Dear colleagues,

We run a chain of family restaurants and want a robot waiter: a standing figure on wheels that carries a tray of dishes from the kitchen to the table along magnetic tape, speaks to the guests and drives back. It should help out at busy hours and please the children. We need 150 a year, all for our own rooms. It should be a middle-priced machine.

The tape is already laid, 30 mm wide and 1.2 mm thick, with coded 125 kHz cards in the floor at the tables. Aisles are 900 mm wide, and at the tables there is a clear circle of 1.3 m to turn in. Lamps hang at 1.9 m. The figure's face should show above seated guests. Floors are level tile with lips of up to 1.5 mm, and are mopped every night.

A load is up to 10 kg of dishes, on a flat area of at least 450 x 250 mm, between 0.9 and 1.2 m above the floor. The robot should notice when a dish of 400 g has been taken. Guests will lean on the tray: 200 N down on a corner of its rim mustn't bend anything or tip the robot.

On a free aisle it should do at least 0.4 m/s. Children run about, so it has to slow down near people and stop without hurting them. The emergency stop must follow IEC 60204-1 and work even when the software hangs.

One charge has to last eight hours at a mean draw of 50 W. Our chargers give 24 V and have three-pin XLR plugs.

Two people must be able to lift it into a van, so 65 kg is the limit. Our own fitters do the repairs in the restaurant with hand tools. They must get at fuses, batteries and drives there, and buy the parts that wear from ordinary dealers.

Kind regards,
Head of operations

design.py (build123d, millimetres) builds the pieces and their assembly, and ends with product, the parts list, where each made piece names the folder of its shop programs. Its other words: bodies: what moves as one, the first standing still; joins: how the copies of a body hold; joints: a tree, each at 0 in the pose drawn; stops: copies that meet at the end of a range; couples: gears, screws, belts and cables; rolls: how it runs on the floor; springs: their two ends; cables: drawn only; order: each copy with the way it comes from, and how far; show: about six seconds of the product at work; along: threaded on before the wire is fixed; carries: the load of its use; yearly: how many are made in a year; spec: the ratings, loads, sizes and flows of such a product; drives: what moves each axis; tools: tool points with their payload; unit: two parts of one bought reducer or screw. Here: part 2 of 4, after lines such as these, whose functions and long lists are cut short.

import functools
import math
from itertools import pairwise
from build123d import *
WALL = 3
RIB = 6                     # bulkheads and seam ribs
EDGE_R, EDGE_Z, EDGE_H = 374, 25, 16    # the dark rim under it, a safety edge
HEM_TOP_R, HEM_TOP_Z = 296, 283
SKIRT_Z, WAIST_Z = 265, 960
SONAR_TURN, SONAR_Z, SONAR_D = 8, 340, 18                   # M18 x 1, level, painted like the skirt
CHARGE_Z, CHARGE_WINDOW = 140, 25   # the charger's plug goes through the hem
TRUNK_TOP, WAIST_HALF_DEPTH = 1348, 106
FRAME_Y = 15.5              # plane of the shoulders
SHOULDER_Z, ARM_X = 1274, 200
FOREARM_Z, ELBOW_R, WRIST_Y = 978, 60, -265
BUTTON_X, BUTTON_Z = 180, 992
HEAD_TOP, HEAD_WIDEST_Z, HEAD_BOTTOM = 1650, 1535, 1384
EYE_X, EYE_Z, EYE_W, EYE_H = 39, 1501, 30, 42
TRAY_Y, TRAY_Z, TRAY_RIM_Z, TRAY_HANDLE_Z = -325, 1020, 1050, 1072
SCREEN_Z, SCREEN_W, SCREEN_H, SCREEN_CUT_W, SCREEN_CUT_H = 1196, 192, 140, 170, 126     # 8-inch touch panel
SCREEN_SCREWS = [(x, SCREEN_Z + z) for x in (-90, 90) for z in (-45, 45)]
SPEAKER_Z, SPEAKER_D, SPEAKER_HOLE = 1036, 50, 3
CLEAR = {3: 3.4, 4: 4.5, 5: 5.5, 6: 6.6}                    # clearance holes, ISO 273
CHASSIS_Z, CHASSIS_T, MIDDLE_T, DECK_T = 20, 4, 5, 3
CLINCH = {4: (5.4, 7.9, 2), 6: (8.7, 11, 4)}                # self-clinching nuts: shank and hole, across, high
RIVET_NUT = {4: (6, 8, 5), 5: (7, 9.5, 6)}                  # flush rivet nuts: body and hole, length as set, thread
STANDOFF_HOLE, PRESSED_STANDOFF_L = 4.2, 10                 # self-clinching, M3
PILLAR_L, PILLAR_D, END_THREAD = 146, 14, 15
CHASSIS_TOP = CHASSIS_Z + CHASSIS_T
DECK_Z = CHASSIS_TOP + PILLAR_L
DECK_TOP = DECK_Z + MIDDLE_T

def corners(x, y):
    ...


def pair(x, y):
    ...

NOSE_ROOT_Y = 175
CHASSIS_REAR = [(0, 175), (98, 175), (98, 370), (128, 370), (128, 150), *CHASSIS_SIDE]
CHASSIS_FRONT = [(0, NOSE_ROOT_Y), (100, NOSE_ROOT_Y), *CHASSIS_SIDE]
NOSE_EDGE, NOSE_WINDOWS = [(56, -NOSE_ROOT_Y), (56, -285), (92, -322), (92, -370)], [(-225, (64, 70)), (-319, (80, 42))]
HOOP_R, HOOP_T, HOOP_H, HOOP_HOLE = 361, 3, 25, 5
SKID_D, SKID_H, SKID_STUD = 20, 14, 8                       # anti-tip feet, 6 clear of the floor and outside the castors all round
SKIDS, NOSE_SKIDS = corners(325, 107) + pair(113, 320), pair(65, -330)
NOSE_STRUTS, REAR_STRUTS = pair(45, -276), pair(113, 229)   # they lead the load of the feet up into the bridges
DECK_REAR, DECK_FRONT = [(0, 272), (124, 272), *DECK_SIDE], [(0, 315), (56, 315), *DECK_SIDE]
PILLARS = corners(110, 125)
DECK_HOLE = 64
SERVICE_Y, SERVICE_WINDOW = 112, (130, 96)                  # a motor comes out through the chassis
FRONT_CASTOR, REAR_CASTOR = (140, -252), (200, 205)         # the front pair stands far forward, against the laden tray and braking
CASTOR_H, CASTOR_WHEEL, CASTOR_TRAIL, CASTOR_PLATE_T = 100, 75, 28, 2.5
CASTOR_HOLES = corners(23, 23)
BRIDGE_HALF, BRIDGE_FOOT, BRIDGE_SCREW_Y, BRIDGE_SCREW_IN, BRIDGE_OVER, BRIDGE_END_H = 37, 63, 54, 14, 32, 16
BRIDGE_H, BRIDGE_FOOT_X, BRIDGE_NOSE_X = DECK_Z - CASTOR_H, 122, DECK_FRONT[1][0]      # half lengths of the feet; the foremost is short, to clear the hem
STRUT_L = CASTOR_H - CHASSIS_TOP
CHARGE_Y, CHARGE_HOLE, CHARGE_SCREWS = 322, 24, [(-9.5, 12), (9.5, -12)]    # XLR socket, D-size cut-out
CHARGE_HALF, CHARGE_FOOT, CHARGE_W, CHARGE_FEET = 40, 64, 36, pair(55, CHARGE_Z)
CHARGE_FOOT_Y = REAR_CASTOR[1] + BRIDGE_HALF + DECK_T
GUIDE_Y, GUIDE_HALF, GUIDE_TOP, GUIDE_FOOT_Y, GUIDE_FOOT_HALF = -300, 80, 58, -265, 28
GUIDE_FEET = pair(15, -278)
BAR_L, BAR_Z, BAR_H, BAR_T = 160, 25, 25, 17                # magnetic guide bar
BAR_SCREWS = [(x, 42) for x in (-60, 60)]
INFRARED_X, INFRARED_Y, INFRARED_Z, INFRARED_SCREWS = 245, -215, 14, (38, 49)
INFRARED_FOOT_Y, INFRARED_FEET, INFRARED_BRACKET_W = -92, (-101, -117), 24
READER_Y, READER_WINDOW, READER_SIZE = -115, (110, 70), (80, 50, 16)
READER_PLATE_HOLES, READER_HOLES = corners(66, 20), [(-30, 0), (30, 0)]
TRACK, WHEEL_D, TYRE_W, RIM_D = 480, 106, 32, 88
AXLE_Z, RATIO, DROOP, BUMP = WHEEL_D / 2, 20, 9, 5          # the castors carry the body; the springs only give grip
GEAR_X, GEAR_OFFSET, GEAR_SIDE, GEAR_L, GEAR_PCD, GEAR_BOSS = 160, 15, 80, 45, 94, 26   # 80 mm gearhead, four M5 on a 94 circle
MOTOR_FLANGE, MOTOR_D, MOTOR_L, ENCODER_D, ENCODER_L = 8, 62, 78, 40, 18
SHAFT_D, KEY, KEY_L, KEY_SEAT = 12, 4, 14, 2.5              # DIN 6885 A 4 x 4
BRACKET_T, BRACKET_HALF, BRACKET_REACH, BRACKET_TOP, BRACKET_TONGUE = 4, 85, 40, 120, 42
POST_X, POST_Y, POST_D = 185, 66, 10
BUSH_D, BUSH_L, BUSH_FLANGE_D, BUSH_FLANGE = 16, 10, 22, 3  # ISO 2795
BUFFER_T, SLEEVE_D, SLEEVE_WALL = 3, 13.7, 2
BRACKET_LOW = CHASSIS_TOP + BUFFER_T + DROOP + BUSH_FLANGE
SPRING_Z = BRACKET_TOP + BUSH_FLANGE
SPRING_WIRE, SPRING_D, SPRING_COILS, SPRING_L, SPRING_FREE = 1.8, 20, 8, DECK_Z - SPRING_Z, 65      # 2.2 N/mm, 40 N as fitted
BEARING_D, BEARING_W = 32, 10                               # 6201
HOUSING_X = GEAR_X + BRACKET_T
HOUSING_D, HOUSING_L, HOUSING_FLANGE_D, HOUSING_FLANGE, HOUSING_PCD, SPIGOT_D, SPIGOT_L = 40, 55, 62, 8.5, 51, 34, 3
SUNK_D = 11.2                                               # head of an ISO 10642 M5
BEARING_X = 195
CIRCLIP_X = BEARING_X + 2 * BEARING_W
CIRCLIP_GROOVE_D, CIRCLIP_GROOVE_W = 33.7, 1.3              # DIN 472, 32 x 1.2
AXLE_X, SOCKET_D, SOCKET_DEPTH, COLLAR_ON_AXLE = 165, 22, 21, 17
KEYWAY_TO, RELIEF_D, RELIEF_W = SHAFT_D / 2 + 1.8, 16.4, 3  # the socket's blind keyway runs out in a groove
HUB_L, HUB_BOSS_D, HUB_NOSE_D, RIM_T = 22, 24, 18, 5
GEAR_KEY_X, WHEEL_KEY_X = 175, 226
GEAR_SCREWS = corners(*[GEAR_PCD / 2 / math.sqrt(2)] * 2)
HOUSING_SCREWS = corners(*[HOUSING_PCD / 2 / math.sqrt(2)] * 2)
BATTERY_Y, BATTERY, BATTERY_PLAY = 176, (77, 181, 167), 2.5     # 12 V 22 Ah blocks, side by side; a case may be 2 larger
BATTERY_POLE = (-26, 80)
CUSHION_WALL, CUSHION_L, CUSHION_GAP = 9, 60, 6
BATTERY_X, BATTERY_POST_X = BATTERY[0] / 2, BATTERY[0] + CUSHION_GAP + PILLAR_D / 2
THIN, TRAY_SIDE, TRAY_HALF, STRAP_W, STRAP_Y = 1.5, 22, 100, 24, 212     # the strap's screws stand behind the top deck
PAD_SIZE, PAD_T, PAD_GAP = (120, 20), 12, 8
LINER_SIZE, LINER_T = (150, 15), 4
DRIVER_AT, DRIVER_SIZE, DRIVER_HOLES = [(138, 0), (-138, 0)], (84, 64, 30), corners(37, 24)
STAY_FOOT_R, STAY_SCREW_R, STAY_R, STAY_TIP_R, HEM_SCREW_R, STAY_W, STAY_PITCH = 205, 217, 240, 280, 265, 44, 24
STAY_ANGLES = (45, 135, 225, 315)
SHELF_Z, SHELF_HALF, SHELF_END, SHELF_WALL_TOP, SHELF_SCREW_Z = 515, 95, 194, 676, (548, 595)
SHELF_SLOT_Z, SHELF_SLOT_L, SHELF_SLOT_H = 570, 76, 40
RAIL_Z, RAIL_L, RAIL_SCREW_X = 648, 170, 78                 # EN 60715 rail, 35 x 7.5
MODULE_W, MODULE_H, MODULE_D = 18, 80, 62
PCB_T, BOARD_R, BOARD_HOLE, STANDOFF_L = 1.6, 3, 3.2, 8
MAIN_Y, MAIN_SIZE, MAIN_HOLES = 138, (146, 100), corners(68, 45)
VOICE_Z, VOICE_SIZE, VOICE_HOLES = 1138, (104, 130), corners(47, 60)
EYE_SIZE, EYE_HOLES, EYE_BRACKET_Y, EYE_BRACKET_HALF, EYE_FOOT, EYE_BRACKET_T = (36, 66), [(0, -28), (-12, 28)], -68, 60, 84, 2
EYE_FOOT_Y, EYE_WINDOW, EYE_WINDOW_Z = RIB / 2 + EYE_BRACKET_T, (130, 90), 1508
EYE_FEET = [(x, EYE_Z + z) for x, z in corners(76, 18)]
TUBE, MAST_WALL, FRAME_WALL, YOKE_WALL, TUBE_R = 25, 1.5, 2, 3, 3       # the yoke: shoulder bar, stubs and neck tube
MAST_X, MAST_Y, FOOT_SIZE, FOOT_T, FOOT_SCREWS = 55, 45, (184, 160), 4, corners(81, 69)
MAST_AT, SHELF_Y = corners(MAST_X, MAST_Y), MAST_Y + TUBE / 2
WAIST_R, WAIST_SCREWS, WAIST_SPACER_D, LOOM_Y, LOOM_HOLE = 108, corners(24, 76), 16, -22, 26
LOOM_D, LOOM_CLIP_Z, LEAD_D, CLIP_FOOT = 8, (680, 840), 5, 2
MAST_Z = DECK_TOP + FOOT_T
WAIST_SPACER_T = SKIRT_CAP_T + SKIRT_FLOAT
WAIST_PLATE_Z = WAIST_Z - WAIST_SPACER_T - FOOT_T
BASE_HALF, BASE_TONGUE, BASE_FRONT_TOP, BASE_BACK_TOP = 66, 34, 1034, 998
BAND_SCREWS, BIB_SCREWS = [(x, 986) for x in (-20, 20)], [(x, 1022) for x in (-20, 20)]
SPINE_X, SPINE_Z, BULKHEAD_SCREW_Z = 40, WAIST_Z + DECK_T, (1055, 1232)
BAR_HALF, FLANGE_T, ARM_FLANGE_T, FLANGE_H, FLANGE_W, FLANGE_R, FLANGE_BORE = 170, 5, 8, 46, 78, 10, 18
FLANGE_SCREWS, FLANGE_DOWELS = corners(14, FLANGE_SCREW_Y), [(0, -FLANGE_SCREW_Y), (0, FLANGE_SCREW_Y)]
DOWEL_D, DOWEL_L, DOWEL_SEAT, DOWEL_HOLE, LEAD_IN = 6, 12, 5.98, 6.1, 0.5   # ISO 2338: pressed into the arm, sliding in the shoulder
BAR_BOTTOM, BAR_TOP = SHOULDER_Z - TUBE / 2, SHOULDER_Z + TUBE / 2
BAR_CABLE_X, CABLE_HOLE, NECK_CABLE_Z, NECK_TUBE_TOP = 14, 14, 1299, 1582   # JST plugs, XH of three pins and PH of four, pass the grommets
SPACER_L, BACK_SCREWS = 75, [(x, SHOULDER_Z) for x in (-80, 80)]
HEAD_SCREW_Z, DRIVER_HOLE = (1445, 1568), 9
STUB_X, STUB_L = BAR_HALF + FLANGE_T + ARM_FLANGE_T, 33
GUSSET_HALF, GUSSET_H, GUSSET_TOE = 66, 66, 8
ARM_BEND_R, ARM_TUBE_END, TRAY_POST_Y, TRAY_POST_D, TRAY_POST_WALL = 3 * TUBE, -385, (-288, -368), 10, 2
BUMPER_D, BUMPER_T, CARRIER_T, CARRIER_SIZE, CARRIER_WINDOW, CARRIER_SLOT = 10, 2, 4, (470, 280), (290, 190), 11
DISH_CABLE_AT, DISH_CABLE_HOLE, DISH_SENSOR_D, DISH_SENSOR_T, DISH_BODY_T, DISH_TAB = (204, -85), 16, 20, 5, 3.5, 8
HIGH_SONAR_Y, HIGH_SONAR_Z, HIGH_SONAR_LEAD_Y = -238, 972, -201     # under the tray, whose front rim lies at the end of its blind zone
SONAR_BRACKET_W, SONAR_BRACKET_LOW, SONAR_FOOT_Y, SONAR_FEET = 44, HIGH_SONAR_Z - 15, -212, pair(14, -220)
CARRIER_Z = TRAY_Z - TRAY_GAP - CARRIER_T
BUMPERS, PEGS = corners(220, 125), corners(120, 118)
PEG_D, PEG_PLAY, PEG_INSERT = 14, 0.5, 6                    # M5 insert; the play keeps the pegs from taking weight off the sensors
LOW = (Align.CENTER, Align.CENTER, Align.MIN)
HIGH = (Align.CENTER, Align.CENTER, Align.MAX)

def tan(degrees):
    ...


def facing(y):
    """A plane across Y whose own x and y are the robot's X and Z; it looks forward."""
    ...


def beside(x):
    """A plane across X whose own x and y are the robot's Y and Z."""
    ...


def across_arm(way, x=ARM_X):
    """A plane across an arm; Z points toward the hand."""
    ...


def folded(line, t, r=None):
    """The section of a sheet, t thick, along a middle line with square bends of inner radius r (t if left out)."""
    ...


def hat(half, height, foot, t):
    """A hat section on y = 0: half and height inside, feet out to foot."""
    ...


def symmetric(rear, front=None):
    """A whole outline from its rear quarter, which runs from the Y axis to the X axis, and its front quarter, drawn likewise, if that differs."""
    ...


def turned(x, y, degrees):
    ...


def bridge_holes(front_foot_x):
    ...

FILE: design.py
STAY_SCREWS = [turned(STAY_SCREW_R, side * STAY_PITCH / 2, a) for a in STAY_ANGLES for side in (-1, 1)]
BRIDGE_SCREWS = [(x, y + castor[1]) for castor, foot_x in ((FRONT_CASTOR, BRIDGE_NOSE_X), (REAR_CASTOR, BRIDGE_FOOT_X)) for x, y in bridge_holes(foot_x)]
INFRARED_FOOT_SCREWS = [spot for y in INFRARED_FEET for spot in pair(INFRARED_X, y)]
DRIVER_SCREWS = [(x + u, y + v) for x, y in DRIVER_AT for u, v in DRIVER_HOLES]
READER_PLATE_SCREWS = [(x, y + READER_Y) for x, y in READER_PLATE_HOLES]
POSTS, BATTERY_POSTS = corners(POST_X, POST_Y), [(x, STRAP_Y) for x in (BATTERY_POST_X, -BATTERY_POST_X)]
BATTERY_POST_L = BATTERY[2] + PAD_GAP
SHELF_SCREWS, RAIL_SCREWS = [(x, z) for x in (MAST_X, -MAST_X) for z in SHELF_SCREW_Z], [(x, RAIL_Z) for x in (-RAIL_SCREW_X, RAIL_SCREW_X)]


def make_chassis_plate():
    with BuildPart() as plate:
        with BuildSketch() as outline:
            Polygon(*symmetric(CHASSIS_REAR, CHASSIS_FRONT), align=None)
            fillet(outline.vertices(), 8)
            Circle(HOOP_R, mode=Mode.INTERSECT)
            for y, window in ((READER_Y, READER_WINDOW), (SERVICE_Y, SERVICE_WINDOW)):
                with Locations((0, y)):
                    RectangleRounded(*window, 12, mode=Mode.SUBTRACT)
        extrude(amount=CHASSIS_T)
        for spots, d in ((PILLARS + POSTS + REAR_STRUTS, CLEAR[6]), (SKIDS, 6), (READER_PLATE_SCREWS + INFRARED_FOOT_SCREWS, 4)):
            with Locations(*spots):
                Hole(d / 2)
    return plate.part


def make_chassis_nose():
    """Welded between chassis and hoop. It carries guide bar and front feet; stainless, so that the bar doesn't see it."""
    with BuildPart() as nose:
        with BuildSketch() as outline:
            Polygon(*NOSE_EDGE[::-1], *[(-x, y) for x, y in NOSE_EDGE], align=None)
            fillet(outline.vertices().filter_by_position(Axis.Y, -HOOP_R, -NOSE_ROOT_Y - 1), 8)
            Circle(HOOP_R, mode=Mode.INTERSECT)
            for y, window in NOSE_WINDOWS:
                with Locations((0, y)):
                    RectangleRounded(*window, 12, mode=Mode.SUBTRACT)
        extrude(amount=CHASSIS_T)
        for spots, d in ((NOSE_STRUTS, CLEAR[6]), (NOSE_SKIDS, 6), (GUIDE_FEET, 4)):
            with Locations(*spots):
                Hole(d / 2)
    return nose.part


def make_bumper_hoop():
    """Welded on the chassis' six arms and its nose. It takes the kicks, carries the safety edge and backs the hem; stainless, so that the guide bar doesn't see it."""
    with BuildPart() as hoop:
        add(ring(2 * HOOP_R, 2 * (HOOP_R - HOOP_T), HOOP_H))
        with Locations(facing(HOOP_R)), Locations((0, EDGE_Z + EDGE_H / 2 - CHASSIS_TOP)):
            Hole(HOOP_HOLE / 2, 2 * HOOP_T)     # for the safety edge's lead
    return hoop.part


def make_middle_deck():
    """Carries mast and batteries; the castor bridges hang under its ends."""
    with BuildPart() as deck:
        with BuildSketch() as outline:
            Polygon(*symmetric(DECK_REAR, DECK_FRONT), align=None)
            fillet(outline.vertices(), 12)
            Circle(DECK_HOLE / 2, mode=Mode.SUBTRACT)
        extrude(amount=MIDDLE_T)
        for spots, d in ((PILLARS + POSTS + BATTERY_POSTS + BRIDGE_SCREWS, CLEAR[6]), (FOOT_SCREWS + STAY_SCREWS, CLINCH[6][0]), (DRIVER_SCREWS, 3)):
            with Locations(*spots):
                Hole(d / 2)
    return deck.part


def make_top_deck():
    """A shelf for the main board. Its wall hangs on the mast and carries the rail, facing the hatch. Its underside is z = 0."""
    with BuildPart() as deck:
        extrude(beside(0) * folded([(SHELF_Y + DECK_T / 2, SHELF_WALL_TOP - SHELF_Z), (SHELF_Y + DECK_T / 2, DECK_T / 2), (SHELF_END, DECK_T / 2)], DECK_T), SHELF_HALF, both=True)
        fillet(deck.edges().filter_by(Axis.Z).group_by(Axis.Y)[-1] + deck.edges().filter_by(Axis.Y).group_by(Axis.Z)[-1], 6)
        with Locations((0, MAIN_Y)), Locations(*MAIN_HOLES):
            Hole(STANDOFF_HOLE / 2, 2 * DECK_T)
        with BuildSketch(facing(SHELF_Y)):
            with Locations((0, SHELF_SLOT_Z - SHELF_Z)):
                SlotOverall(SHELF_SLOT_L, SHELF_SLOT_H)
            for spots, d in ((RAIL_SCREWS, CLINCH[4][0]), (SHELF_SCREWS, CLEAR[4])):
                with Locations(*[(x, z - SHELF_Z) for x, z in spots]):
                    Circle(d / 2)
        extrude(amount=DECK_T, both=True, mode=Mode.SUBTRACT)
    return deck.part


def blind_hole(d, depth):
    """A tapped hole as (r, z) from its mouth downward: thread, the tap drill's run-out and its point."""
    core, end = {4: 3.3, 6: 5}[d] / 2, depth + 3
    return [(d / 2, 0), (d / 2, -depth), (core, -depth), (core, -end), (0, -end - core * tan(31))]


def tapped_rod(d, length=PILLAR_L):
    """Round bar with M6 in both ends."""
    low, high = [(r, -z) for r, z in blind_hole(6, END_THREAD)], [(r, length + z) for r, z in blind_hole(6, END_THREAD)]
    with BuildPart() as rod:
        with BuildSketch(Plane.XZ) as half:
            Polygon(*low[::-1], (d / 2, 0), (d / 2, length), *high, align=None)
            chamfer(half.vertices().group_by(Axis.X)[-1], 0.5)
        revolve(axis=Axis.Z)
    return rod.part


def make_pillar():
    return tapped_rod(PILLAR_D)


def make_battery_post():
    return tapped_rod(PILLAR_D, BATTERY_POST_L)


def make_chassis_strut():
    return tapped_rod(PILLAR_D, STRUT_L)


def make_guide_post():
    """Its screws float in their holes, and are tightened with the bracket on, so that the bushes set the spacing."""
    return tapped_rod(POST_D)


def castor_bridge(castor, front_foot_x, struts):
    """A hat that closes to a box with the middle deck and reaches out to a castor on each side. Its feet are z = 0."""
    t, end = DECK_T, castor[0] + BRIDGE_OVER
    with BuildPart() as bridge:
        extrude(beside(0) * hat(BRIDGE_HALF, BRIDGE_H - t, BRIDGE_FOOT, t), end, both=True)
        for way, foot_x in ((-1, front_foot_x), (1, BRIDGE_FOOT_X)):
            with BuildSketch(facing(0)):
                Polygon((foot_x, -t), (end, -t), (end, BRIDGE_H - BRIDGE_END_H), (foot_x, 3 * t), align=None)
                mirror(about=Plane.YZ)
            extrude(amount=BRIDGE_FOOT + t, dir=(0, way, 0), mode=Mode.SUBTRACT)
        with Locations(*bridge_holes(front_foot_x), *[(s * castor[0] + x, y) for s in (1, -1) for x, y in CASTOR_HOLES]):
            Hole(CLINCH[6][0] / 2, CASTOR_H)
        with Locations(*[(x, y - castor[1]) for x, y in struts]):
            Hole(CLEAR[6] / 2, CASTOR_H)
    return bridge.part


def make_front_castor_bridge():
    return castor_bridge(FRONT_CASTOR, BRIDGE_NOSE_X, NOSE_STRUTS)


def make_castor_bridge():
    """The rear one, which also carries the charging socket."""
    with BuildPart() as bridge:
        add(castor_bridge(REAR_CASTOR, BRIDGE_FOOT_X, REAR_STRUTS))
        with Locations(facing(BRIDGE_HALF)), Locations(*[(x, DECK_Z - z) for x, z in CHARGE_FEET]):
            Hole(CLINCH[4][0] / 2, 2 * DECK_T)
    return bridge.part


def make_socket_bracket():
    """Holds the charging socket just behind its window, so that no lead ties the hem. Its feet stand on z = 0."""
    t, reach = DECK_T, CHARGE_Y - CHARGE_FOOT_Y
    with BuildPart() as bracket:
        extrude(facing(0) * hat(CHARGE_HALF, reach - t, CHARGE_FOOT, t), CHARGE_W / 2, both=True)
        with Locations(*[(x, 0) for x, _ in CHARGE_FEET]):
            Hole(CLEAR[4] / 2, 2 * t)
        with Locations((0, 0, reach)):
            Hole(CHARGE_HOLE / 2, 2 * t)
            with Locations(*CHARGE_SCREWS):
                Hole(1.5, 2 * t)    # M3
    return bracket.part


def make_guide_bracket():
    """Aluminium, so that the guide bar sees only the tape. Its foot stands on z = 0."""
    t = DECK_T
    with BuildPart() as bracket:
        extrude(beside(0) * folded([(GUIDE_FOOT_Y, t / 2), (GUIDE_Y - t / 2, t / 2), (GUIDE_Y - t / 2, GUIDE_TOP - CHASSIS_TOP)], t), GUIDE_HALF, both=True)
        with Locations(*pair(GUIDE_FOOT_HALF + 50, GUIDE_Y)):
            Box(100, 100, 4 * t + 2, mode=Mode.SUBTRACT)
        with Locations(*GUIDE_FEET):
            Hole(CLEAR[4] / 2, 2 * t)
        with BuildSketch(facing(GUIDE_Y)):
            with Locations(*[(x, z - CHASSIS_TOP) for x, z in BAR_SCREWS]):
                SlotOverall(12, CLEAR[4])
        extrude(amount=t, mode=Mode.SUBTRACT)
    return bracket.part


def make_infrared_bracket():
    """Reaches forward from a side arm, outside the castor's sweep. Its foot stands on z = 0."""
    t, y = DECK_T, INFRARED_Y + DECK_T / 2
    with BuildPart() as bracket:
        extrude(beside(0) * folded([(INFRARED_FOOT_Y, t / 2), (y, t / 2), (y, GUIDE_TOP - CHASSIS_TOP)], t), INFRARED_BRACKET_W / 2, both=True)
        with Locations(*[(0, foot) for foot in INFRARED_FEET]):
            Hole(CLEAR[4] / 2, 2 * t)
        with Locations(facing(y)), Locations(*[(0, z - CHASSIS_TOP) for z in INFRARED_SCREWS]):
            Hole(CLEAR[3] / 2, t)
    return bracket.part


def make_reader_plate():
    with BuildPart() as plate:
        with BuildSketch():
            RectangleRounded(150, 60, 6)
            with Locations(*READER_PLATE_HOLES):
                Circle(CLEAR[4] / 2, mode=Mode.SUBTRACT)
            with Locations(*READER_HOLES):
                SlotOverall(12, CLEAR[4], mode=Mode.SUBTRACT)
        extrude(amount=DECK_T)
    return plate.part


def make_hem_stay():
    """Stands on the middle deck and carries the hem's top flange; x is the robot's radius."""
    t, top = DECK_T, HEM_TOP_Z - WALL - DECK_TOP
    with BuildPart() as stay:
        extrude(facing(0) * folded([(STAY_FOOT_R, t / 2), (STAY_R + t / 2, t / 2), (STAY_R + t / 2, top - t / 2), (STAY_TIP_R, top - t / 2)], t), STAY_W / 2, both=True)
        with Locations((STAY_SCREW_R, -STAY_PITCH / 2), (STAY_SCREW_R, STAY_PITCH / 2)):
            Hole(CLEAR[6] / 2, 2 * t)
        with Locations((HEM_SCREW_R, 0, top)):
            Hole(CLINCH[4][0] / 2, 2 * t)
    return stay.part


def make_battery_tray():
    """Its lined lips hold the batteries fore and aft; the cushioned posts press them together."""
    half = BATTERY[1] / 2 + BATTERY_PLAY + THIN / 2
    with BuildPart() as tray:
        extrude(beside(0) * folded([(-half, TRAY_SIDE), (-half, THIN / 2), (half, THIN / 2), (half, TRAY_SIDE)], THIN), TRAY_HALF, both=True)
        with Locations(*[(x, y - BATTERY_Y) for x, y in BATTERY_POSTS]):
            Hole(CLEAR[6] / 2, 2 * THIN)
    return tray.part


def make_battery_strap():
    with BuildPart() as strap:
        with BuildSketch():
            SlotCenterToCenter(2 * BATTERY_POST_X, STRAP_W)
        extrude(amount=DECK_T)
        with Locations((-BATTERY_POST_X, 0), (BATTERY_POST_X, 0)):
            Hole(CLEAR[6] / 2)
    return strap.part


def make_battery_pad():
    """Foam, which the strap squeezes by a third."""
    with BuildPart() as pad:
        with BuildSketch():
            Rectangle(*PAD_SIZE)
        extrude(amount=PAD_T)
    return pad.part


def make_battery_liner():
    """Foam on a lip of the tray, which takes up the play of the cases."""
    with BuildPart() as liner:
        with BuildSketch():
            Rectangle(*LINER_SIZE)
        extrude(amount=LINER_T)
    return liner.part


def make_post_cushion():
    """Foam tube on a battery post, which takes up the width of the cases."""
    return ring(PILLAR_D + 2 * CUSHION_WALL, PILLAR_D, CUSHION_L)


def tube_radius(wall):
    return max(TUBE_R, wall + 1)


def box_tube(wall):
    with BuildSketch() as tube:
        RectangleRounded(TUBE, TUBE, tube_radius(wall))
        RectangleRounded(TUBE - 2 * wall, TUBE - 2 * wall, tube_radius(wall) - wall, mode=Mode.SUBTRACT)
    return tube.sketch


def make_mast_foot():
    with BuildPart() as foot:
        with BuildSketch():
            RectangleRounded(*FOOT_SIZE, 8)
            Circle(DECK_HOLE / 2 + 6, mode=Mode.SUBTRACT)
        extrude(amount=FOOT_T)
        for spots, d in ((FOOT_SCREWS, CLEAR[6]), (MAST_AT, 10)):      # the tubes are vented
            with Locations(*spots):
                Hole(d / 2)
    return foot.part


def make_mast_tube():
    with BuildPart() as tube:
        extrude(box_tube(MAST_WALL), WAIST_PLATE_Z - MAST_Z)
    return tube.part


def make_rear_mast_tube():
    with BuildPart() as tube:
        add(make_mast_tube())
        with Locations(facing(TUBE / 2)), Locations(*[(0, z - MAST_Z) for z in SHELF_SCREW_Z]):
            Hole(RIVET_NUT[4][0] / 2, 2 * MAST_WALL)
    return tube.part


def make_waist_spacer():
    """Holds the trunk off the waist plate, so that the skirt's caps slide in between."""
    return ring(WAIST_SPACER_D, CLEAR[6], WAIST_SPACER_T)


def make_waist_plate():
    with BuildPart() as plate:
        with BuildSketch():
            Circle(WAIST_R)
            with Locations((0, LOOM_Y / 2)):
                Circle(32, mode=Mode.SUBTRACT)
        extrude(amount=FOOT_T)
        with Locations(*WAIST_SCREWS):
            Hole(CLINCH[6][0] / 2)
    return plate.part


def make_trunk_base():
    """Stands on the waist spacers; its two tongues take the screws of the trunk's shells."""
    t = DECK_T
    y = WAIST_HALF_DEPTH - WALL - t / 2
    with BuildPart() as base:
        extrude(beside(0) * folded([(-y, BASE_FRONT_TOP - WAIST_Z), (-y, t / 2), (y, t / 2), (y, BASE_BACK_TOP - WAIST_Z)], t), BASE_TONGUE, both=True)
        with BuildSketch():
            Polygon(*symmetric([(0, 88), (BASE_TONGUE, 88), (BASE_HALF, 45), (BASE_HALF, 0)]), align=None)
        extrude(amount=t)
        for spots, d in ((WAIST_SCREWS, CLEAR[6]), ([(0, LOOM_Y)], LOOM_HOLE), ([(-SPINE_X, FRAME_Y), (SPINE_X, FRAME_Y)], 10)):
            with Locations(*spots):
                Hole(d / 2, 2 * t)
        for side, spots in ((-1, BAND_SCREWS + BIB_SCREWS), (1, BAND_SCREWS)):
            with Locations(facing(side * y)), Locations(*[(x, z - WAIST_Z) for x, z in spots]):
                Hole(CLINCH[4][0] / 2, t)
    return base.part


def make_spine_tube():
    with BuildPart() as tube:
        extrude(box_tube(FRAME_WALL), BAR_BOTTOM - SPINE_Z)
        with Locations(facing(-TUBE / 2)), Locations(*[(0, z - SPINE_Z) for z in BULKHEAD_SCREW_Z]):
            Hole(RIVET_NUT[4][0] / 2, 2 * FRAME_WALL)
    return tube.part


def make_spine_gusset():
    """Leads the tray's moment from a spine tube to the waist screws. Drawn as (y, height)."""
    with BuildPart() as gusset:
        with BuildSketch():
            Polygon((-GUSSET_HALF, 0), (GUSSET_HALF, 0), (GUSSET_HALF, GUSSET_TOE), (FRAME_Y + TUBE / 2, GUSSET_H), (FRAME_Y - TUBE / 2, GUSSET_H), (-GUSSET_HALF, GUSSET_TOE), align=None)
        extrude(amount=FOOT_T)
    return gusset.part


def make_shoulder_bar():
    with BuildPart() as bar:
        extrude(beside(0) * box_tube(YOKE_WALL), BAR_HALF, both=True)
        with Locations(facing(-TUBE / 2)), Locations((-BAR_CABLE_X, 0), (BAR_CABLE_X, 0)):
            Hole(CABLE_HOLE / 2, 2 * YOKE_WALL)
        with Locations(facing(TUBE / 2)), Locations(*[(x, 0) for x, _ in BACK_SCREWS]):
            Hole(RIVET_NUT[4][0] / 2, 2 * YOKE_WALL)
    return bar.part


def make_neck_tube():
    with BuildPart() as tube:
        extrude(box_tube(YOKE_WALL), NECK_TUBE_TOP - BAR_TOP)
        with Locations(facing(-TUBE / 2)):
            with Locations((0, NECK_CABLE_Z - BAR_TOP)):
                Hole(CABLE_HOLE / 2, 2 * YOKE_WALL)
            with Locations(*[(0, z - BAR_TOP) for z in HEAD_SCREW_Z]):
                Hole(CLEAR[4] / 2, 2 * YOKE_WALL)
        with Locations(facing(TUBE / 2)):
            with Locations(*[(0, z - BAR_TOP) for z in HEAD_SCREW_Z]):
                Hole(DRIVER_HOLE / 2, 2 * YOKE_WALL)       # the head's screws go in through these
            with Locations((0, HEAD_WIDEST_Z - BAR_TOP)):
                Hole(RIVET_NUT[4][0] / 2, 2 * YOKE_WALL)
    return tube.part


def flange(t, hole):
    """Its X is upright in the robot."""
    with BuildPart() as plate:
        with BuildSketch():
            RectangleRounded(FLANGE_H, FLANGE_W, FLANGE_R)
            Circle(FLANGE_BORE / 2, mode=Mode.SUBTRACT)
        extrude(amount=t)
        with Locations(*FLANGE_SCREWS):
            Hole(hole / 2)
    return plate.part


def make_shoulder_flange():
    """The dowels' holes are reamed after welding, level with the trunk base."""
    with BuildPart() as plate:
        add(flange(FLANGE_T, CLEAR[6]))
        with Locations((0, 0, FLANGE_T)), Locations(*FLANGE_DOWELS):
            CounterSinkHole(DOWEL_HOLE / 2, DOWEL_HOLE / 2 + LEAD_IN, counter_sink_angle=90)
    return plate.part


def make_arm_flange():
    """The dowels' holes are reamed after welding, level with the forearm."""
    with BuildPart() as plate:
        add(flange(ARM_FLANGE_T, 6))    # M6
        with Locations(-Plane.XY), Locations(*FLANGE_DOWELS):
            CounterSinkHole(DOWEL_SEAT / 2, DOWEL_D / 2 + LEAD_IN, counter_sink_angle=90)
    return plate.part


def make_shoulder_stub():
    with BuildPart() as stub:
        extrude(beside(0) * box_tube(YOKE_WALL), STUB_L)
        with Locations((ARM_X - STUB_X, 0, -TUBE / 2)):
            Hole(CABLE_HOLE / 2, 2 * YOKE_WALL)      # cables go on into the arm tube
    return stub.part


def make_arm_tube():
    """Its origin is the elbow's corner."""
    with BuildPart() as tube:
        with BuildLine(Plane.YZ) as path:
            FilletPolyline((0, BAR_BOTTOM - FOREARM_Z), (0, 0), (ARM_TUBE_END - FRAME_Y, 0), radius=ARM_BEND_R)
        sweep(Plane.XY.offset(BAR_BOTTOM - FOREARM_Z) * box_tube(FRAME_WALL), path=path.line)
        with Locations(*[(0, y - FRAME_Y, TUBE / 2) for y in TRAY_POST_Y]):
            Hole(RIVET_NUT[5][0] / 2, 2 * FRAME_WALL)
    return tube.part


def ring(outer, inner, length):
    with BuildPart() as sleeve:
        with BuildSketch():
            Circle(outer / 2)
            Circle(inner / 2, mode=Mode.SUBTRACT)
        extrude(amount=length)
    return sleeve.part


TRAY_POST_Z = FOREARM_Z + TUBE / 2
TRAY_POSTS = [(x, y) for x in (ARM_X, -ARM_X) for y in TRAY_POST_Y]


def make_tray_post():
    return ring(TRAY_POST_D, TRAY_POST_D - 2 * TRAY_POST_WALL, CARRIER_Z - TRAY_POST_Z)


def make_tray_carrier():
    """A frame, so that the tray's floor sags freely. Its slots take up what the two bent arms differ by."""
    with BuildPart() as carrier:
        with BuildSketch():
            RectangleRounded(*CARRIER_SIZE, 18)
            RectangleRounded(*CARRIER_WINDOW, 30, mode=Mode.SUBTRACT)
            with Locations(*[(x, y - TRAY_Y) for x, y in TRAY_POSTS]):
                SlotOverall(CARRIER_SLOT, CLEAR[5], rotation=90, mode=Mode.SUBTRACT)
        extrude(amount=CARRIER_T)
        for spots, d in ((PEGS, PEG_D + 2 * PEG_PLAY), (pair(*DISH_CABLE_AT) + [(0, HIGH_SONAR_LEAD_Y - TRAY_Y)], DISH_CABLE_HOLE), ([(x, y - TRAY_Y) for x, y in SONAR_FEET], 4)):
            with Locations(*spots):
                Hole(d / 2)
    return carrier.part


def make_sonar_bracket():
    """Hangs under the carrier's rear bar, whose underside is z = 0, and holds the upper sensor level."""
    t, y = DECK_T, HIGH_SONAR_Y + DECK_T / 2
    with BuildPart() as bracket:
        extrude(beside(0) * folded([(SONAR_FOOT_Y, -t / 2), (y, -t / 2), (y, SONAR_BRACKET_LOW - CARRIER_Z)], t), SONAR_BRACKET_W / 2, both=True)
        fillet(bracket.edges().filter_by(Axis.Y).group_by(Axis.Z)[0], 12)
        with Locations(*SONAR_FEET):
            Hole(CLEAR[4] / 2, 2 * t)
        with Locations(facing(y)), Locations((0, HIGH_SONAR_Z - CARRIER_Z)):
            Hole(SONAR_D / 2 + 0.15, t)
    return bracket.part


EYE_BOARD_HOLES = [(side * EYE_X + u, EYE_Z + v) for side in (1, -1) for u, v in EYE_HOLES]


def make_eye_bracket():
    """Its feet stand on z = 0; x and y are the robot's x and height above the eyes."""
    t = EYE_BRACKET_T
    with BuildPart() as bracket:
        extrude(facing(0) * hat(EYE_BRACKET_HALF, EYE_FOOT_Y - EYE_BRACKET_Y - t, EYE_FOOT, t), EYE_SIZE[1] / 2 + 1, both=True)
        with Locations(*[(x, z - EYE_Z) for x, z in EYE_FEET]):
            Hole(CLEAR[3] / 2, 2 * t)
        with Locations(*[(x, z - EYE_Z) for x, z in EYE_BOARD_HOLES]):
            Hole(STANDOFF_HOLE / 2, 100)
    return bracket.part


def bare_board(size, holes):
    with BuildPart() as board:
        with BuildSketch():
            RectangleRounded(*size, BOARD_R)
        extrude(amount=PCB_T)
        with Locations(*holes):
            Hole(BOARD_HOLE / 2)
    return board.part


def make_main_board():
    return bare_board(MAIN_SIZE, MAIN_HOLES)


def make_voice_board():
    return bare_board(VOICE_SIZE, VOICE_HOLES)


def make_eye_board():
    return bare_board(EYE_SIZE, EYE_HOLES)

# ================================================================ drive unit; all. Round pieces have Z along the wheel's axis
def make_motor_bracket():
    """Its origin is on the wheel's axis, in the face that the gearhead bears on."""
    t, low, top = BRACKET_T, BRACKET_LOW - AXLE_Z, BRACKET_TOP - AXLE_Z
    with BuildPart() as bracket:
        extrude(facing(0) * folded([(BRACKET_REACH, low + t / 2), (t / 2, low + t / 2), (t / 2, top - t / 2), (BRACKET_REACH, top - t / 2)], t), BRACKET_HALF, both=True)
        fillet(bracket.edges().filter_by(Axis.Z).group_by(Axis.X)[-1], 8)
        with Locations((0, 0, low + 2 * t + 3)):
            Box(3 * BRACKET_REACH, 2 * (BRACKET_TONGUE + 5), 30, align=HIGH, mode=Mode.SUBTRACT)
        with BuildSketch(beside(0)):
            RectangleRounded(2 * BRACKET_TONGUE, HOUSING_FLANGE_D, 6)
        extrude(amount=t)
        with Locations(beside(t)):
            Hole(SPIGOT_D / 2 + 0.15, t)
            with Locations(*[(y, z + GEAR_OFFSET) for y, z in GEAR_SCREWS]):
                Hole(CLEAR[5] / 2, t)
        with Locations(-beside(0)), Locations(*HOUSING_SCREWS):
            CounterSinkHole(CLEAR[5] / 2, SUNK_D / 2, t, 90)
        with Locations((POST_X - GEAR_X, -POST_Y), (POST_X - GEAR_X, POST_Y)):
            Hole(BUSH_D / 2, 100)   # H7, reamed in line
    return bracket.part


def make_bearing_housing():
    """z = 0 is the flange's seat."""
    seat, groove = BEARING_X - HOUSING_X, CIRCLIP_X - HOUSING_X
    with BuildPart() as housing:
        with BuildSketch(Plane.XZ) as half:
            Polygon((GEAR_BOSS / 2, -SPIGOT_L), (SPIGOT_D / 2, -SPIGOT_L), (SPIGOT_D / 2, 0), (HOUSING_FLANGE_D / 2, 0), (HOUSING_FLANGE_D / 2, HOUSING_FLANGE),
                    (HOUSING_D / 2, HOUSING_FLANGE), (HOUSING_D / 2, HOUSING_L), (BEARING_D / 2, HOUSING_L), (BEARING_D / 2, seat), (GEAR_BOSS / 2, seat), align=None)
            chamfer(half.vertices().group_by(Axis.Y)[0] + half.vertices().group_by(Axis.Y)[-1], 0.5)
            with Locations((0, groove + CIRCLIP_GROOVE_W / 2)):
                Rectangle(CIRCLIP_GROOVE_D, CIRCLIP_GROOVE_W, mode=Mode.SUBTRACT)
        revolve(axis=Axis.Z)
        with Locations(*HOUSING_SCREWS):
            Hole(2.5, 2 * HOUSING_FLANGE)   # M5
    return housing.part


AXLE_L = CIRCLIP_X + HUB_L - 0.5 - AXLE_X       # ends just inside the hub, so that the screw clamps hub and inner rings
AXLE_THREAD = 12
SEAT_D, HUB_SEAT_D = SHAFT_D + 0.01, SHAFT_D - 0.02


def key_outline():
    with BuildSketch() as key:
        SlotOverall(KEY_L, KEY, rotation=90)
    return key.sketch


def make_axle():
    """A socket takes the gearhead's shaft; its keyway is closed outward and shuts the key in. z = 0 is its mouth."""
    shoulder, seats_end, relief = BEARING_X - AXLE_X, CIRCLIP_X - AXLE_X, SOCKET_DEPTH - RELIEF_W
    with BuildPart() as axle:
        with BuildSketch(Plane.XZ) as half:
            Polygon((0, SOCKET_DEPTH + SHAFT_D / 2 * tan(31)), (SHAFT_D / 2, SOCKET_DEPTH), (RELIEF_D / 2, SOCKET_DEPTH), (RELIEF_D / 2, relief),
                    (SHAFT_D / 2, relief), (SHAFT_D / 2, 0), (SOCKET_D / 2, 0), (SOCKET_D / 2, shoulder - 2),
                    (COLLAR_ON_AXLE / 2, shoulder - 2), (COLLAR_ON_AXLE / 2, shoulder), (SEAT_D / 2, shoulder), (SEAT_D / 2, seats_end - 1), (HUB_SEAT_D / 2, seats_end - 1),
                    (HUB_SEAT_D / 2, AXLE_L), *[(r, AXLE_L + z) for r, z in blind_hole(4, AXLE_THREAD)], align=None)
            chamfer(half.vertices().group_by(Axis.Y)[0] + [half.vertices().group_by(Axis.Y)[-1].sort_by(Axis.X)[-1]], 0.5)
        revolve(axis=Axis.Z)
        Box(KEYWAY_TO, KEY, relief, align=(Align.MIN, Align.CENTER, Align.MIN), mode=Mode.SUBTRACT)
        extrude(beside(SHAFT_D / 2 - KEY_SEAT) * Pos(0, WHEEL_KEY_X - AXLE_X) * key_outline(), KEY, mode=Mode.SUBTRACT)
    return axle.part


TYRE_Z = TRACK / 2 - TYRE_W / 2 - CIRCLIP_X     # the tyre's inner face, from the hub's nose


def make_wheel_hub():
    """z = 0 is the nose that bears on the outer bearing's inner ring; the outer face is dished."""
    outer = TYRE_Z + TYRE_W
    with BuildPart() as hub:
        with BuildSketch(Plane.XZ) as half:
            Polygon((SHAFT_D / 2, 0), (HUB_NOSE_D / 2, 0), (HUB_NOSE_D / 2, 2), (HUB_BOSS_D / 2, 2), (HUB_BOSS_D / 2, TYRE_Z), (RIM_D / 2, TYRE_Z), (RIM_D / 2, outer),
                    (RIM_D / 2 - RIM_T, outer), (RIM_D / 2 - RIM_T, HUB_L), (SHAFT_D / 2, HUB_L), align=None)
            chamfer(half.vertices().group_by(Axis.X)[-1] + [half.vertices().group_by(Axis.X)[0].sort_by(Axis.Y)[0]], 0.5)
        revolve(axis=Axis.Z)
        Box(KEYWAY_TO, KEY, 2 * outer, align=(Align.MIN, Align.CENTER, Align.CENTER), mode=Mode.SUBTRACT)
    return hub.part


def make_tyre():
    """Non-marking rubber, bonded to the rim; z = 0 is its middle."""
    with BuildPart() as tyre:
        with BuildSketch(Plane.XZ) as half:
            with Locations(((WHEEL_D + RIM_D) / 4, 0)):
                Rectangle((WHEEL_D - RIM_D) / 2, TYRE_W)
            fillet(half.vertices().group_by(Axis.X)[-1], 5)
        revolve(axis=Axis.Z)
    return tyre.part


def make_spring():
    return ring(SPRING_D, SPRING_D - 2 * SPRING_WIRE, SPRING_L)


def make_bump_sleeve():
    """Guides the spring and ends the travel upward."""
    return ring(SLEEVE_D, SLEEVE_D - 2 * SLEEVE_WALL, SPRING_L - BUMP)


def make_buffer():
    """Tight on its post; ends the travel downward."""
    return ring(BUSH_FLANGE_D, SLEEVE_D - 2 * SLEEVE_WALL, BUFFER_T)


# ================================================================ bought parts
CAP_HEAD = {4: (7, 4, 3), 5: (8.5, 5, 4), 6: (10, 6, 5)}                # ISO 4762: across, high, key
BUTTON_HEAD = {3: (5.7, 1.65, 2), 4: (7.6, 2.2, 2.5), 5: (9.5, 2.75, 3), 6: (10.5, 3.3, 4)}   # ISO 7380


@functools.cache
def screw(d, length, button=False):
    across, high, key = (BUTTON_HEAD if button else CAP_HEAD)[d]
    with BuildPart() as bolt:
        with BuildSketch(Plane.XZ):
            with BuildLine():
                Polyline((0, high), (0, -length), (d / 2 - 0.5, -length), (d / 2, 0.5 - length), (d / 2, 0), (across / 2, 0), (across / 2, high * (0.15 if button else 0.9)))
                if button:
                    RadiusArc((across / 2, high * 0.15), (key * 0.6, high), -across * 0.6)
                    Line((key * 0.6, high), (0, high))
                else:
                    Polyline((across / 2, high * 0.9), (across / 2 - high * 0.1, high), (0, high))
            make_face()
        revolve(axis=Axis.Z)
        with BuildSketch(Plane.XY.offset(high)):
            RegularPolygon(key / 2, 6, major_radius=False)
        extrude(amount=-0.6 * high, mode=Mode.SUBTRACT)
    return bolt.part


def sunk_screw(length):
    """ISO 10642, M5; z = 0 is the head's face."""
    with BuildPart() as bolt:
        with BuildSketch(Plane.XZ):
            Polygon((0, 0), (0, -length), (2, -length), (2.5, 0.5 - length), (2.5, 2.5 - SUNK_D / 2), (SUNK_D / 2, 0), align=None)
        revolve(axis=Axis.Z)
        with BuildSketch():
            RegularPolygon(1.5, 6, major_radius=False)
        extrude(amount=-1.9, mode=Mode.SUBTRACT)
    return bolt.part


def stepped(*steps):
    """A round part from (diameter, z from, z to); a negative diameter is a bore."""
    with BuildPart() as part:
        for d, low, high in steps:
            with Locations((0, 0, low)):
                Cylinder(abs(d) / 2, high - low, align=LOW, mode=Mode.ADD if d > 0 else Mode.SUBTRACT)
    return part.part


def hexagon(flats, bore, height):
    with BuildPart() as nut:
        with BuildSketch():
            RegularPolygon(flats / 2, 6, major_radius=False)
            Circle(bore / 2, mode=Mode.SUBTRACT)
        extrude(amount=height)
    return nut.part


def lock_nut():
    """ISO 7040, M5."""
    with BuildPart() as nut:
        add(hexagon(8, 5, 4.7))
        add(stepped((7, 4.7, 6.2), (-5, 4.7, 6.2)))
    return nut.part


@functools.cache
def clinch_nut(d):
    """Its body stands on z = 0, on the sheet's far side from the screw's head."""
    shank, across, high = CLINCH[d]
    return stepped((across, 0, high), (shank, -0.9, 0), (-d, -0.9, high))


@functools.cache
def rivet_nut(d):
    """Flush with the tube's face, z = 0. Its thin head and the bulge behind the wall are left out."""
    body, length, threaded = RIVET_NUT[d]
    return stepped((body, -length, 0), (-d, -length, 0), (-d - 0.6, threaded - length, 0))


def cable_clip(d):
    """Self-adhesive, on z = 0, with a loop that is drawn tight round a cable along Y."""
    with BuildPart() as clip:
        Box(16, 16, 1.2, align=LOW)
        with BuildSketch(Plane.XZ):
            with Locations((0, CLIP_FOOT + d / 2)):
                Circle(d / 2 + 1.2)
                Circle(d / 2 + 0.1, mode=Mode.SUBTRACT)
        extrude(amount=2, both=True)
    return clip.part


def hex_spacer(d, flats, length):
    """Male-female; the stud points down from z = 0."""
    with BuildPart() as spacer:
        with BuildSketch():
            RegularPolygon(flats / 2, 6, major_radius=False)
        extrude(amount=length)
        Cylinder(d / 2, 2 * d, align=HIGH)
        with Locations((0, 0, length)):
            Hole(d / 2, 2 * d)
    return spacer.part


def grommet(hole, t, length=None, lip=2):
    """For a sheet from z = 0 to t; with a length, edge trim for a slot."""
    with BuildPart() as rubber:
        for grow, low, high, mode in ((lip, -1.5, 0, Mode.ADD), (0, 0, t, Mode.ADD), (lip, t, t + 1.5, Mode.ADD), (-1.5, -1.5, t + 1.5, Mode.SUBTRACT)):
            with BuildSketch(Plane.XY.offset(low)):
                SlotOverall(length + 2 * grow, hole + 2 * grow) if length else Circle(hole / 2 + grow)
            extrude(amount=high - low, mode=mode)
    return rubber.part


# The gearmotor's parts have z = 0 in the gearhead's face and Z on the motor's axis; the output lies GEAR_OFFSET along X.
MOTOR_FRONT = -GEAR_L - MOTOR_FLANGE
MOTOR_TAIL = MOTOR_FRONT - MOTOR_L
MOTOR_LEAD_Z = MOTOR_TAIL + 16


def make_gearhead():
    with BuildPart() as case:
        with BuildSketch():
            RectangleRounded(GEAR_SIDE, GEAR_SIDE, 7)
        extrude(amount=-GEAR_L)
        with Locations((0, 0, -10)):
            Cylinder(GEAR_SIDE / 2 - 3, GEAR_L, align=HIGH, mode=Mode.SUBTRACT)
        with Locations((GEAR_OFFSET, 0)):
            Cylinder(GEAR_BOSS / 2 - 0.02, 4, align=LOW)
            Hole(SHAFT_D / 2 + 0.02, 12)
        with Locations(*GEAR_SCREWS):
            Hole(CLEAR[5] / 2, GEAR_L)
    return case.part


def make_output_shaft():
    """With the last gear wheel and its retaining ring; about its own axis."""
    with BuildPart() as shaft:
        add(stepped((SHAFT_D - 0.02, -10.1, 24), (40, -20, -10.1), (16, 4.05, 4.85)))
        chamfer(shaft.edges().group_by(Axis.Z)[-1], 0.5)
        extrude(beside(SHAFT_D / 2 - KEY_SEAT) * Pos(0, GEAR_KEY_X - GEAR_X) * key_outline(), KEY, mode=Mode.SUBTRACT)
    return shaft.part


def make_motor():
    """Flange, can, magnets and brush cap."""
    with BuildPart() as motor:
        with BuildSketch(Plane.XY.offset(MOTOR_FRONT)):
            RectangleRounded(GEAR_SIDE, GEAR_SIDE, 7)
            with Locations(*GEAR_SCREWS):
                Circle(CLEAR[5] / 2, mode=Mode.SUBTRACT)
        extrude(amount=MOTOR_FLANGE)
        with Locations((-MOTOR_D / 2, 0, MOTOR_LEAD_Z)):
            Box(12, 18, 16)         # socket for the motor lead
        add(stepped((MOTOR_D, MOTOR_TAIL, MOTOR_FRONT), (28.04, MOTOR_TAIL - 4, MOTOR_TAIL)))
        add(stepped((42, MOTOR_TAIL + 6, MOTOR_FRONT), (8.04, MOTOR_TAIL - 4, -GEAR_L)), mode=Mode.SUBTRACT)
    return motor.part


def make_rotor():
    """Shaft, armature, commutator and the encoder's magnet."""
    return stepped((8, MOTOR_TAIL - 10, -24), (40, MOTOR_TAIL + 26, MOTOR_FRONT - 0.1), (20, MOTOR_TAIL + 6.1, MOTOR_TAIL + 26), (24, MOTOR_TAIL - 10, MOTOR_TAIL - 5))


def make_input_gear():
    return stepped((24, -34, -20.2), (-7.98, -34, -23))


def make_encoder():
    with BuildPart() as encoder:
        with Locations((-ENCODER_D / 2, 0, MOTOR_TAIL - ENCODER_L / 2)):
            Box(8, 14, 10)          # socket
        add(stepped((ENCODER_D, MOTOR_TAIL - ENCODER_L, MOTOR_TAIL)))
        add(stepped((28, MOTOR_TAIL - 13, MOTOR_TAIL)), mode=Mode.SUBTRACT)
    return encoder.part


def make_key():
    """Lies in a shaft along Z, on its +X side."""
    with BuildPart() as key:
        extrude(beside(SHAFT_D / 2 - KEY_SEAT) * key_outline(), KEY)
    return key.part


def make_circlip():
    with BuildPart() as clip:
        add(ring(CIRCLIP_GROOVE_D, 28, 1.2))
        with Locations((15, 0)):
            Box(8, 6, 4, mode=Mode.SUBTRACT)
    return clip.part


def make_castor_plate():
    """z = 0 is the face that bears on the bridge."""
    with BuildPart() as plate:
        with BuildSketch():
            RectangleRounded(62, 62, 6)
            with Locations(*CASTOR_HOLES):
                Circle(CLEAR[6] / 2, mode=Mode.SUBTRACT)
        extrude(amount=-CASTOR_PLATE_T)
        add(stepped((44, -8, -CASTOR_PLATE_T), (12, -13, -8), (26, -16, -13)))      # upper race, king pin, lower race
    return plate.part


CASTOR_DROP = CASTOR_H - CASTOR_WHEEL / 2


def make_castor_fork():
    with BuildPart() as fork:
        with BuildSketch(beside(0)):
            Polygon((-15, -12), (-8, -30), (CASTOR_TRAIL - 8, -CASTOR_DROP - 5), (CASTOR_TRAIL + 9, -CASTOR_DROP), (15, -12), align=None)
            with Locations((CASTOR_TRAIL, -CASTOR_DROP)):
                Circle(10)
        extrude(amount=17, both=True)
        Box(29, 200, 200, mode=Mode.SUBTRACT)
        add(stepped((46, -12.95, -8), (-12.1, -13, -8)))
        with Locations(beside(0)), Locations((CASTOR_TRAIL, -CASTOR_DROP)):
            Cylinder(4, 34)
    return fork.part


def make_castor_wheel():
    with BuildPart() as wheel:
        Cylinder(CASTOR_WHEEL / 2, 24)
        fillet(wheel.edges().filter_by(GeomType.CIRCLE), 5)
        with Locations((0, 0, -12), (0, 0, 12)):
            Cylinder(27, 12, mode=Mode.SUBTRACT)
        Cylinder(12, 28.6)
        Hole(4.03, 20)
    return wheel.part


def make_battery():
    w, l, h = BATTERY
    with BuildPart() as battery:
        with BuildSketch():
            RectangleRounded(w, l, 4)
        extrude(amount=h)
        chamfer(battery.edges().group_by(Axis.Z)[0], 1.5)
        with Locations(*[(BATTERY_POLE[0], end * BATTERY_POLE[1], h - 12) for end in (-1, 1)]):
            Box(26, 24, 12, align=LOW, mode=Mode.SUBTRACT)
            Cylinder(6, 10, align=LOW)      # poles: plus in front, minus behind
    return battery.part


def make_driver():
    """Base plate, cover with fins, and a row of terminals along its back."""
    w, l, h = DRIVER_SIZE
    with BuildPart() as driver:
        with BuildSketch():
            RectangleRounded(w, l, 3)
            with Locations(*DRIVER_HOLES):
                Circle(CLEAR[3] / 2, mode=Mode.SUBTRACT)
        extrude(amount=3)
        with Locations((0, -8, 3)):
            Box(w - 22, l - 20, h - 3, align=LOW)
        with Locations((0, -8, h)), GridLocations(8, 0, 7, 1):
            Box(4, l - 20, 20, mode=Mode.SUBTRACT)
        with Locations((0, l / 2 - 9, 3)), GridLocations(15, 0, 4, 1):
            Box(13, 12, 14, align=LOW)
    return driver.part


def make_rail():
    """Along X, with its back on z = 0."""
    with BuildPart() as rail:
        with BuildSketch(beside(0)):
            half = [(13.5, 0), (13.5, 6.5), (17.5, 6.5), (17.5, 7.5), (12.5, 7.5), (12.5, 1)]
            Polygon(*half, *[(-y, z) for y, z in half[::-1]], align=None)
        extrude(amount=RAIL_L / 2, both=True)
        with Locations((-RAIL_SCREW_X, 0), (RAIL_SCREW_X, 0)):
            Hole(CLEAR[4] / 2, 2)
    return rail.part


def rail_module(width, depth, nose):
    """Clips on the rail; terminals top and bottom."""
    with BuildPart() as module:
        with BuildSketch(beside(0)):
            half = [(17.5, 7.5), (17.5, 6.5), (16.9, 6.5), (16.9, 6), (18, 3), (MODULE_H / 2, 3), (MODULE_H / 2, 44), (22, 44), (22, depth)]
            Polygon(*half, *[(-y, z) for y, z in half[::-1]], align=None)
        extrude(amount=width / 2, both=True)
        with Locations((0, 0, depth)):
            Box(width - 4, *nose, align=LOW)
        with Locations((0, -31, 44), (0, 31, 44)):
            Hole(3, 5)
    return module.part


def make_guide_bar():
    """Its back is y = 0, its underside z = 0."""
    with BuildPart() as bar:
        Box(BAR_L, BAR_T, BAR_H, align=(Align.CENTER, Align.MAX, Align.MIN))
        chamfer(bar.edges().filter_by(Axis.X).group_by(Axis.Y)[0], 2)
        with Locations(facing(0)), Locations(*[(x, z - BAR_Z) for x, z in BAR_SCREWS]):
            Hole(2, 9)
    return bar.part


def make_infrared():
    """Its back is y = 0; the lens looks out under the hoop."""
    with BuildPart() as sensor:
        Box(12, 20, 40, align=(Align.CENTER, Align.MAX, Align.MIN))
        with Locations(facing(-20)), Locations((0, 4)):
            Cylinder(3, 2)
        with Locations(facing(0)), Locations(*[(0, z - INFRARED_Z) for z in INFRARED_SCREWS]):
            Hole(1.5, 7)
    return sensor.part


def make_reader():
    with BuildPart() as reader:
        with BuildSketch():
            RectangleRounded(*READER_SIZE[:2], 5)
        extrude(amount=READER_SIZE[2])
        with Locations(*READER_HOLES):
            Hole(2, 9)
    return reader.part


def make_dish_sensor():
    """A button load cell under one of the tray's bumpers, with its terminal block toward +Y."""
    with BuildPart() as cell:
        add(stepped((DISH_SENSOR_D, 0, DISH_BODY_T), (BUMPER_D, DISH_BODY_T, DISH_SENSOR_T)))
        with Locations((0, DISH_SENSOR_D / 2 + DISH_TAB)):
            Box(DISH_TAB, DISH_TAB + 1, DISH_BODY_T, align=(Align.CENTER, Align.MAX, Align.MIN))
    return cell.part


def make_safety_edge():
    """A hollow rubber strip with two contact tapes, stuck round the hoop. Its inside is left undrawn."""
    with BuildPart() as edge:
        with BuildSketch(Plane.XZ) as half:
            with Locations((HOOP_R, 0)):
                Rectangle(EDGE_R - HOOP_R, EDGE_H, align=(Align.MIN, Align.MIN))
            fillet(half.vertices().group_by(Axis.X)[-1], 6)
        revolve(axis=Axis.Z)
    return edge.part


def make_dowel():
    with BuildPart() as dowel:
        Cylinder(DOWEL_D / 2, DOWEL_L, align=LOW)
        chamfer(dowel.edges().filter_by(GeomType.CIRCLE), 0.6)
    return dowel.part


# Panel parts: z = 0 is the panel's outer face, +Z is outside.
def make_screen():
    with BuildPart() as screen:
        with BuildSketch():
            RectangleRounded(SCREEN_W, SCREEN_H, 6)
        extrude(amount=8)
        chamfer(screen.edges().group_by(Axis.Z)[-1], 2)
        with Locations((0, 0, 8)):
            Box(162, 122, 2, mode=Mode.SUBTRACT)
        with BuildSketch():
            RectangleRounded(SCREEN_CUT_W - 1, SCREEN_CUT_H - 1, 4)
        extrude(amount=-22)
        with Locations(*[(x, z - SCREEN_Z) for x, z in SCREEN_SCREWS]):
            Hole(1.5, 6)
    return screen.part


def make_charging_socket():
    """Its three contacts are left undrawn."""
    with BuildPart() as socket:
        with BuildSketch():
            RectangleRounded(26, 31, 3.5)
            with Locations(*CHARGE_SCREWS):
                Circle(1.6, mode=Mode.SUBTRACT)
        extrude(amount=2)
        add(stepped((CHARGE_HOLE - 0.4, -20, 0), (14, -24, -20)))
        with Locations((0, 0, -14)):
            add(ring(19.2, 15.6, 16), mode=Mode.SUBTRACT)
    return socket.part


def make_stop_button():
    with BuildPart() as button:
        add(stepped((30, 0, 8), (18, 8, 15), (40, 15, 28), (22, -14, 0), (20, -40, -14)))
        fillet(button.edges().group_by(Axis.Z)[-1], 7)
    return button.part


def lit_button(d):
    with BuildPart() as button:
        add(stepped((d + 3, 0, 3), (d - 1, 3, 7), (d, -12, 0), (d - 3, -24, -12)))
        fillet(button.edges().group_by(Axis.Z)[-1], 3)
    return button.part


def make_speaker():
    """Its rim is z = 0 and its magnet below."""
    with BuildPart() as speaker:
        with BuildSketch(Plane.XZ):
            r = SPEAKER_D / 2
            Polygon((0, -5), (8, -7), (r - 4, 0), (r, 0), (r, -3), (14, -12), (14, -22), (0, -22), align=None)
        revolve(axis=Axis.Z)
    return speaker.part


# ================================================================ assembly
UP, DOWN, LEFT, RIGHT, BACK, FRONT = (0, 0, 1), (0, 0, -1), (1, 0, 0), (-1, 0, 0), (0, 1, 0), (0, -1, 0)
POINTING = {UP: (0, 0, 0), DOWN: (180, 0, 0), LEFT: (0, 90, 0), RIGHT: (0, -90, 0), BACK: (-90, 0, 0), FRONT: (90, 0, 0)}
SIDES = [Rot(0, 0, 0), Rot(0, 0, 180)]          # left and right: the same pieces, turned round
CASTOR_AT = {f"{end} {side}": spot for end, castor in (("front", FRONT_CASTOR), ("rear", REAR_CASTOR)) for side, spot in zip(("left", "right"), pair(*castor))}
CASTORS = [Pos(x, y, CASTOR_H) for x, y in CASTOR_AT.values()]
MOTOR_Z = AXLE_Z + GEAR_OFFSET
BATTERY_Z = DECK_TOP + THIN
STRAP_Z = BATTERY_Z + BATTERY_POST_L
RAIL_Y = SHELF_Y + DECK_T
MAIN_Z = SHELF_Z + PRESSED_STANDOFF_L
VOICE_Y = -RIB / 2 - STANDOFF_L
EYE_BOARD_Y = EYE_BRACKET_Y + EYE_BRACKET_T - PRESSED_STANDOFF_L
TONGUE_Y = WAIST_HALF_DEPTH - WALL - DECK_T     # inner faces of the trunk base's tongues


def at(x, y, z, way=UP):
    """A place whose own Z points that way."""
    return Location((x, y, z), POINTING[way])


def both(place):
    return [side * place for side in SIDES]


def level(spots, z, way=UP):
    return [at(x, y, z, way) for x, y in spots]


def upright(spots, y, way):
    return [at(x, y, z, way) for x, z in spots]


def on_posts(z, way=UP):
    return [side * at(POST_X, y, z, way) for side in SIDES for y in (-POST_Y, POST_Y)]


def on_axle(x):
    return both(at(x, 0, AXLE_Z, LEFT))


def on_shoulders(x, outward=True):
    return [at(s * x, FRAME_Y, SHOULDER_Z, LEFT if (s > 0) == outward else RIGHT) for s in (1, -1)]


def on_arm_tubes(way):
    """Outer and inner half of each arm."""
    return [across_arm(way, s * ARM_X).location * side for s in (1, -1) for side in SIDES[::s]]


if __name__ == "__main__":
    HERE = Location()
    bearings = [side * at(BEARING_X + k * BEARING_W, 0, AXLE_Z, LEFT) for side in SIDES for k in (0, 1)]
    gearmotors = both(at(GEAR_X, 0, MOTOR_Z, LEFT))
    bush = stepped((BUSH_FLANGE_D, 0, BUSH_FLANGE), (BUSH_D + 0.04, BUSH_FLANGE, BUSH_L), (-POST_D - 0.06, 0, BUSH_L))
    standoff, insert = ring(STANDOFF_HOLE, 3, PRESSED_STANDOFF_L), stepped((5, -4, 0), (-4, -4, 0))
    hem_screws = [turned(HEM_SCREW_R, 0, a) for a in STAY_ANGLES]
    main_posts = [(x, MAIN_Y + y) for x, y in MAIN_HOLES]
    voice_posts = [(x, VOICE_Z + z) for x, z in VOICE_HOLES]
    bulkhead_screws = [(x, z) for x in (-SPINE_X, SPINE_X) for z in BULKHEAD_SCREW_Z]
    back_spacers = BACK_SCREWS + [(0, HEAD_WIDEST_Z)]
    hand_buttons = [(BUTTON_X, BUTTON_Z), (-BUTTON_X, BUTTON_Z)]
    bridges, pegs = [(0, FRONT_CASTOR[1]), (0, REAR_CASTOR[1])], [(x, TRAY_Y + y) for x, y in PEGS]
    struts, socket, high_sonar = NOSE_STRUTS + REAR_STRUTS, at(0, CHARGE_Y, CHARGE_Z, BACK), at(0, HIGH_SONAR_Y, HIGH_SONAR_Z, FRONT)
    dish_sensors = [at(x, TRAY_Y + y, CARRIER_Z + CARRIER_T) * Rot(0, 0, 180 * (y > 0)) for x, y in BUMPERS]
    liners = [at(0, BATTERY_Y, DECK_TOP + TRAY_SIDE - LINER_SIZE[1] / 2) * side * at(0, -BATTERY[1] / 2 - BATTERY_PLAY, 0, BACK) for side in SIDES]
    copies = lambda piece, places: [place * piece for place in places]

    assembly = Compound(children=[
        at(0, 0, CHASSIS_Z) * make_chassis_plate(),  # Chassis plate-1
        at(0, 0, CHASSIS_Z) * make_chassis_nose(),  # Chassis nose-1
        at(0, 0, CHASSIS_TOP) * make_bumper_hoop(),  # Bumper hoop-1
        at(0, 0, EDGE_Z) * make_safety_edge(),  # Safety edge-1
        *copies(stepped((SKID_D, -SKID_H, 0), (6, 0, SKID_STUD)), level(SKIDS + NOSE_SKIDS, CHASSIS_Z)),  # Anti-tip foot
        *copies(make_pillar(), level(PILLARS, CHASSIS_TOP)),  # Pillar
        *copies(make_guide_post(), on_posts(CHASSIS_TOP)),  # Guide post
        *copies(screw(6, 16, True), level(PILLARS + POSTS, CHASSIS_Z, DOWN)),  # Chassis screw
        *copies(make_buffer(), on_posts(CHASSIS_TOP)),  # Buffer
        *copies(make_bump_sleeve(), on_posts(SPRING_Z + BUMP)),  # Bump sleeve
        *copies(make_spring(), on_posts(SPRING_Z)),  # Spring
        *copies(make_motor_bracket(), both(at(GEAR_X, 0, AXLE_Z))),  # Motor bracket
        *copies(bush, on_posts(BRACKET_LOW - BUSH_FLANGE)),  # Lower bush
        *copies(bush, on_posts(SPRING_Z, DOWN)),  # Upper bush
        *copies(make_bearing_housing(), on_axle(HOUSING_X)),  # Bearing housing
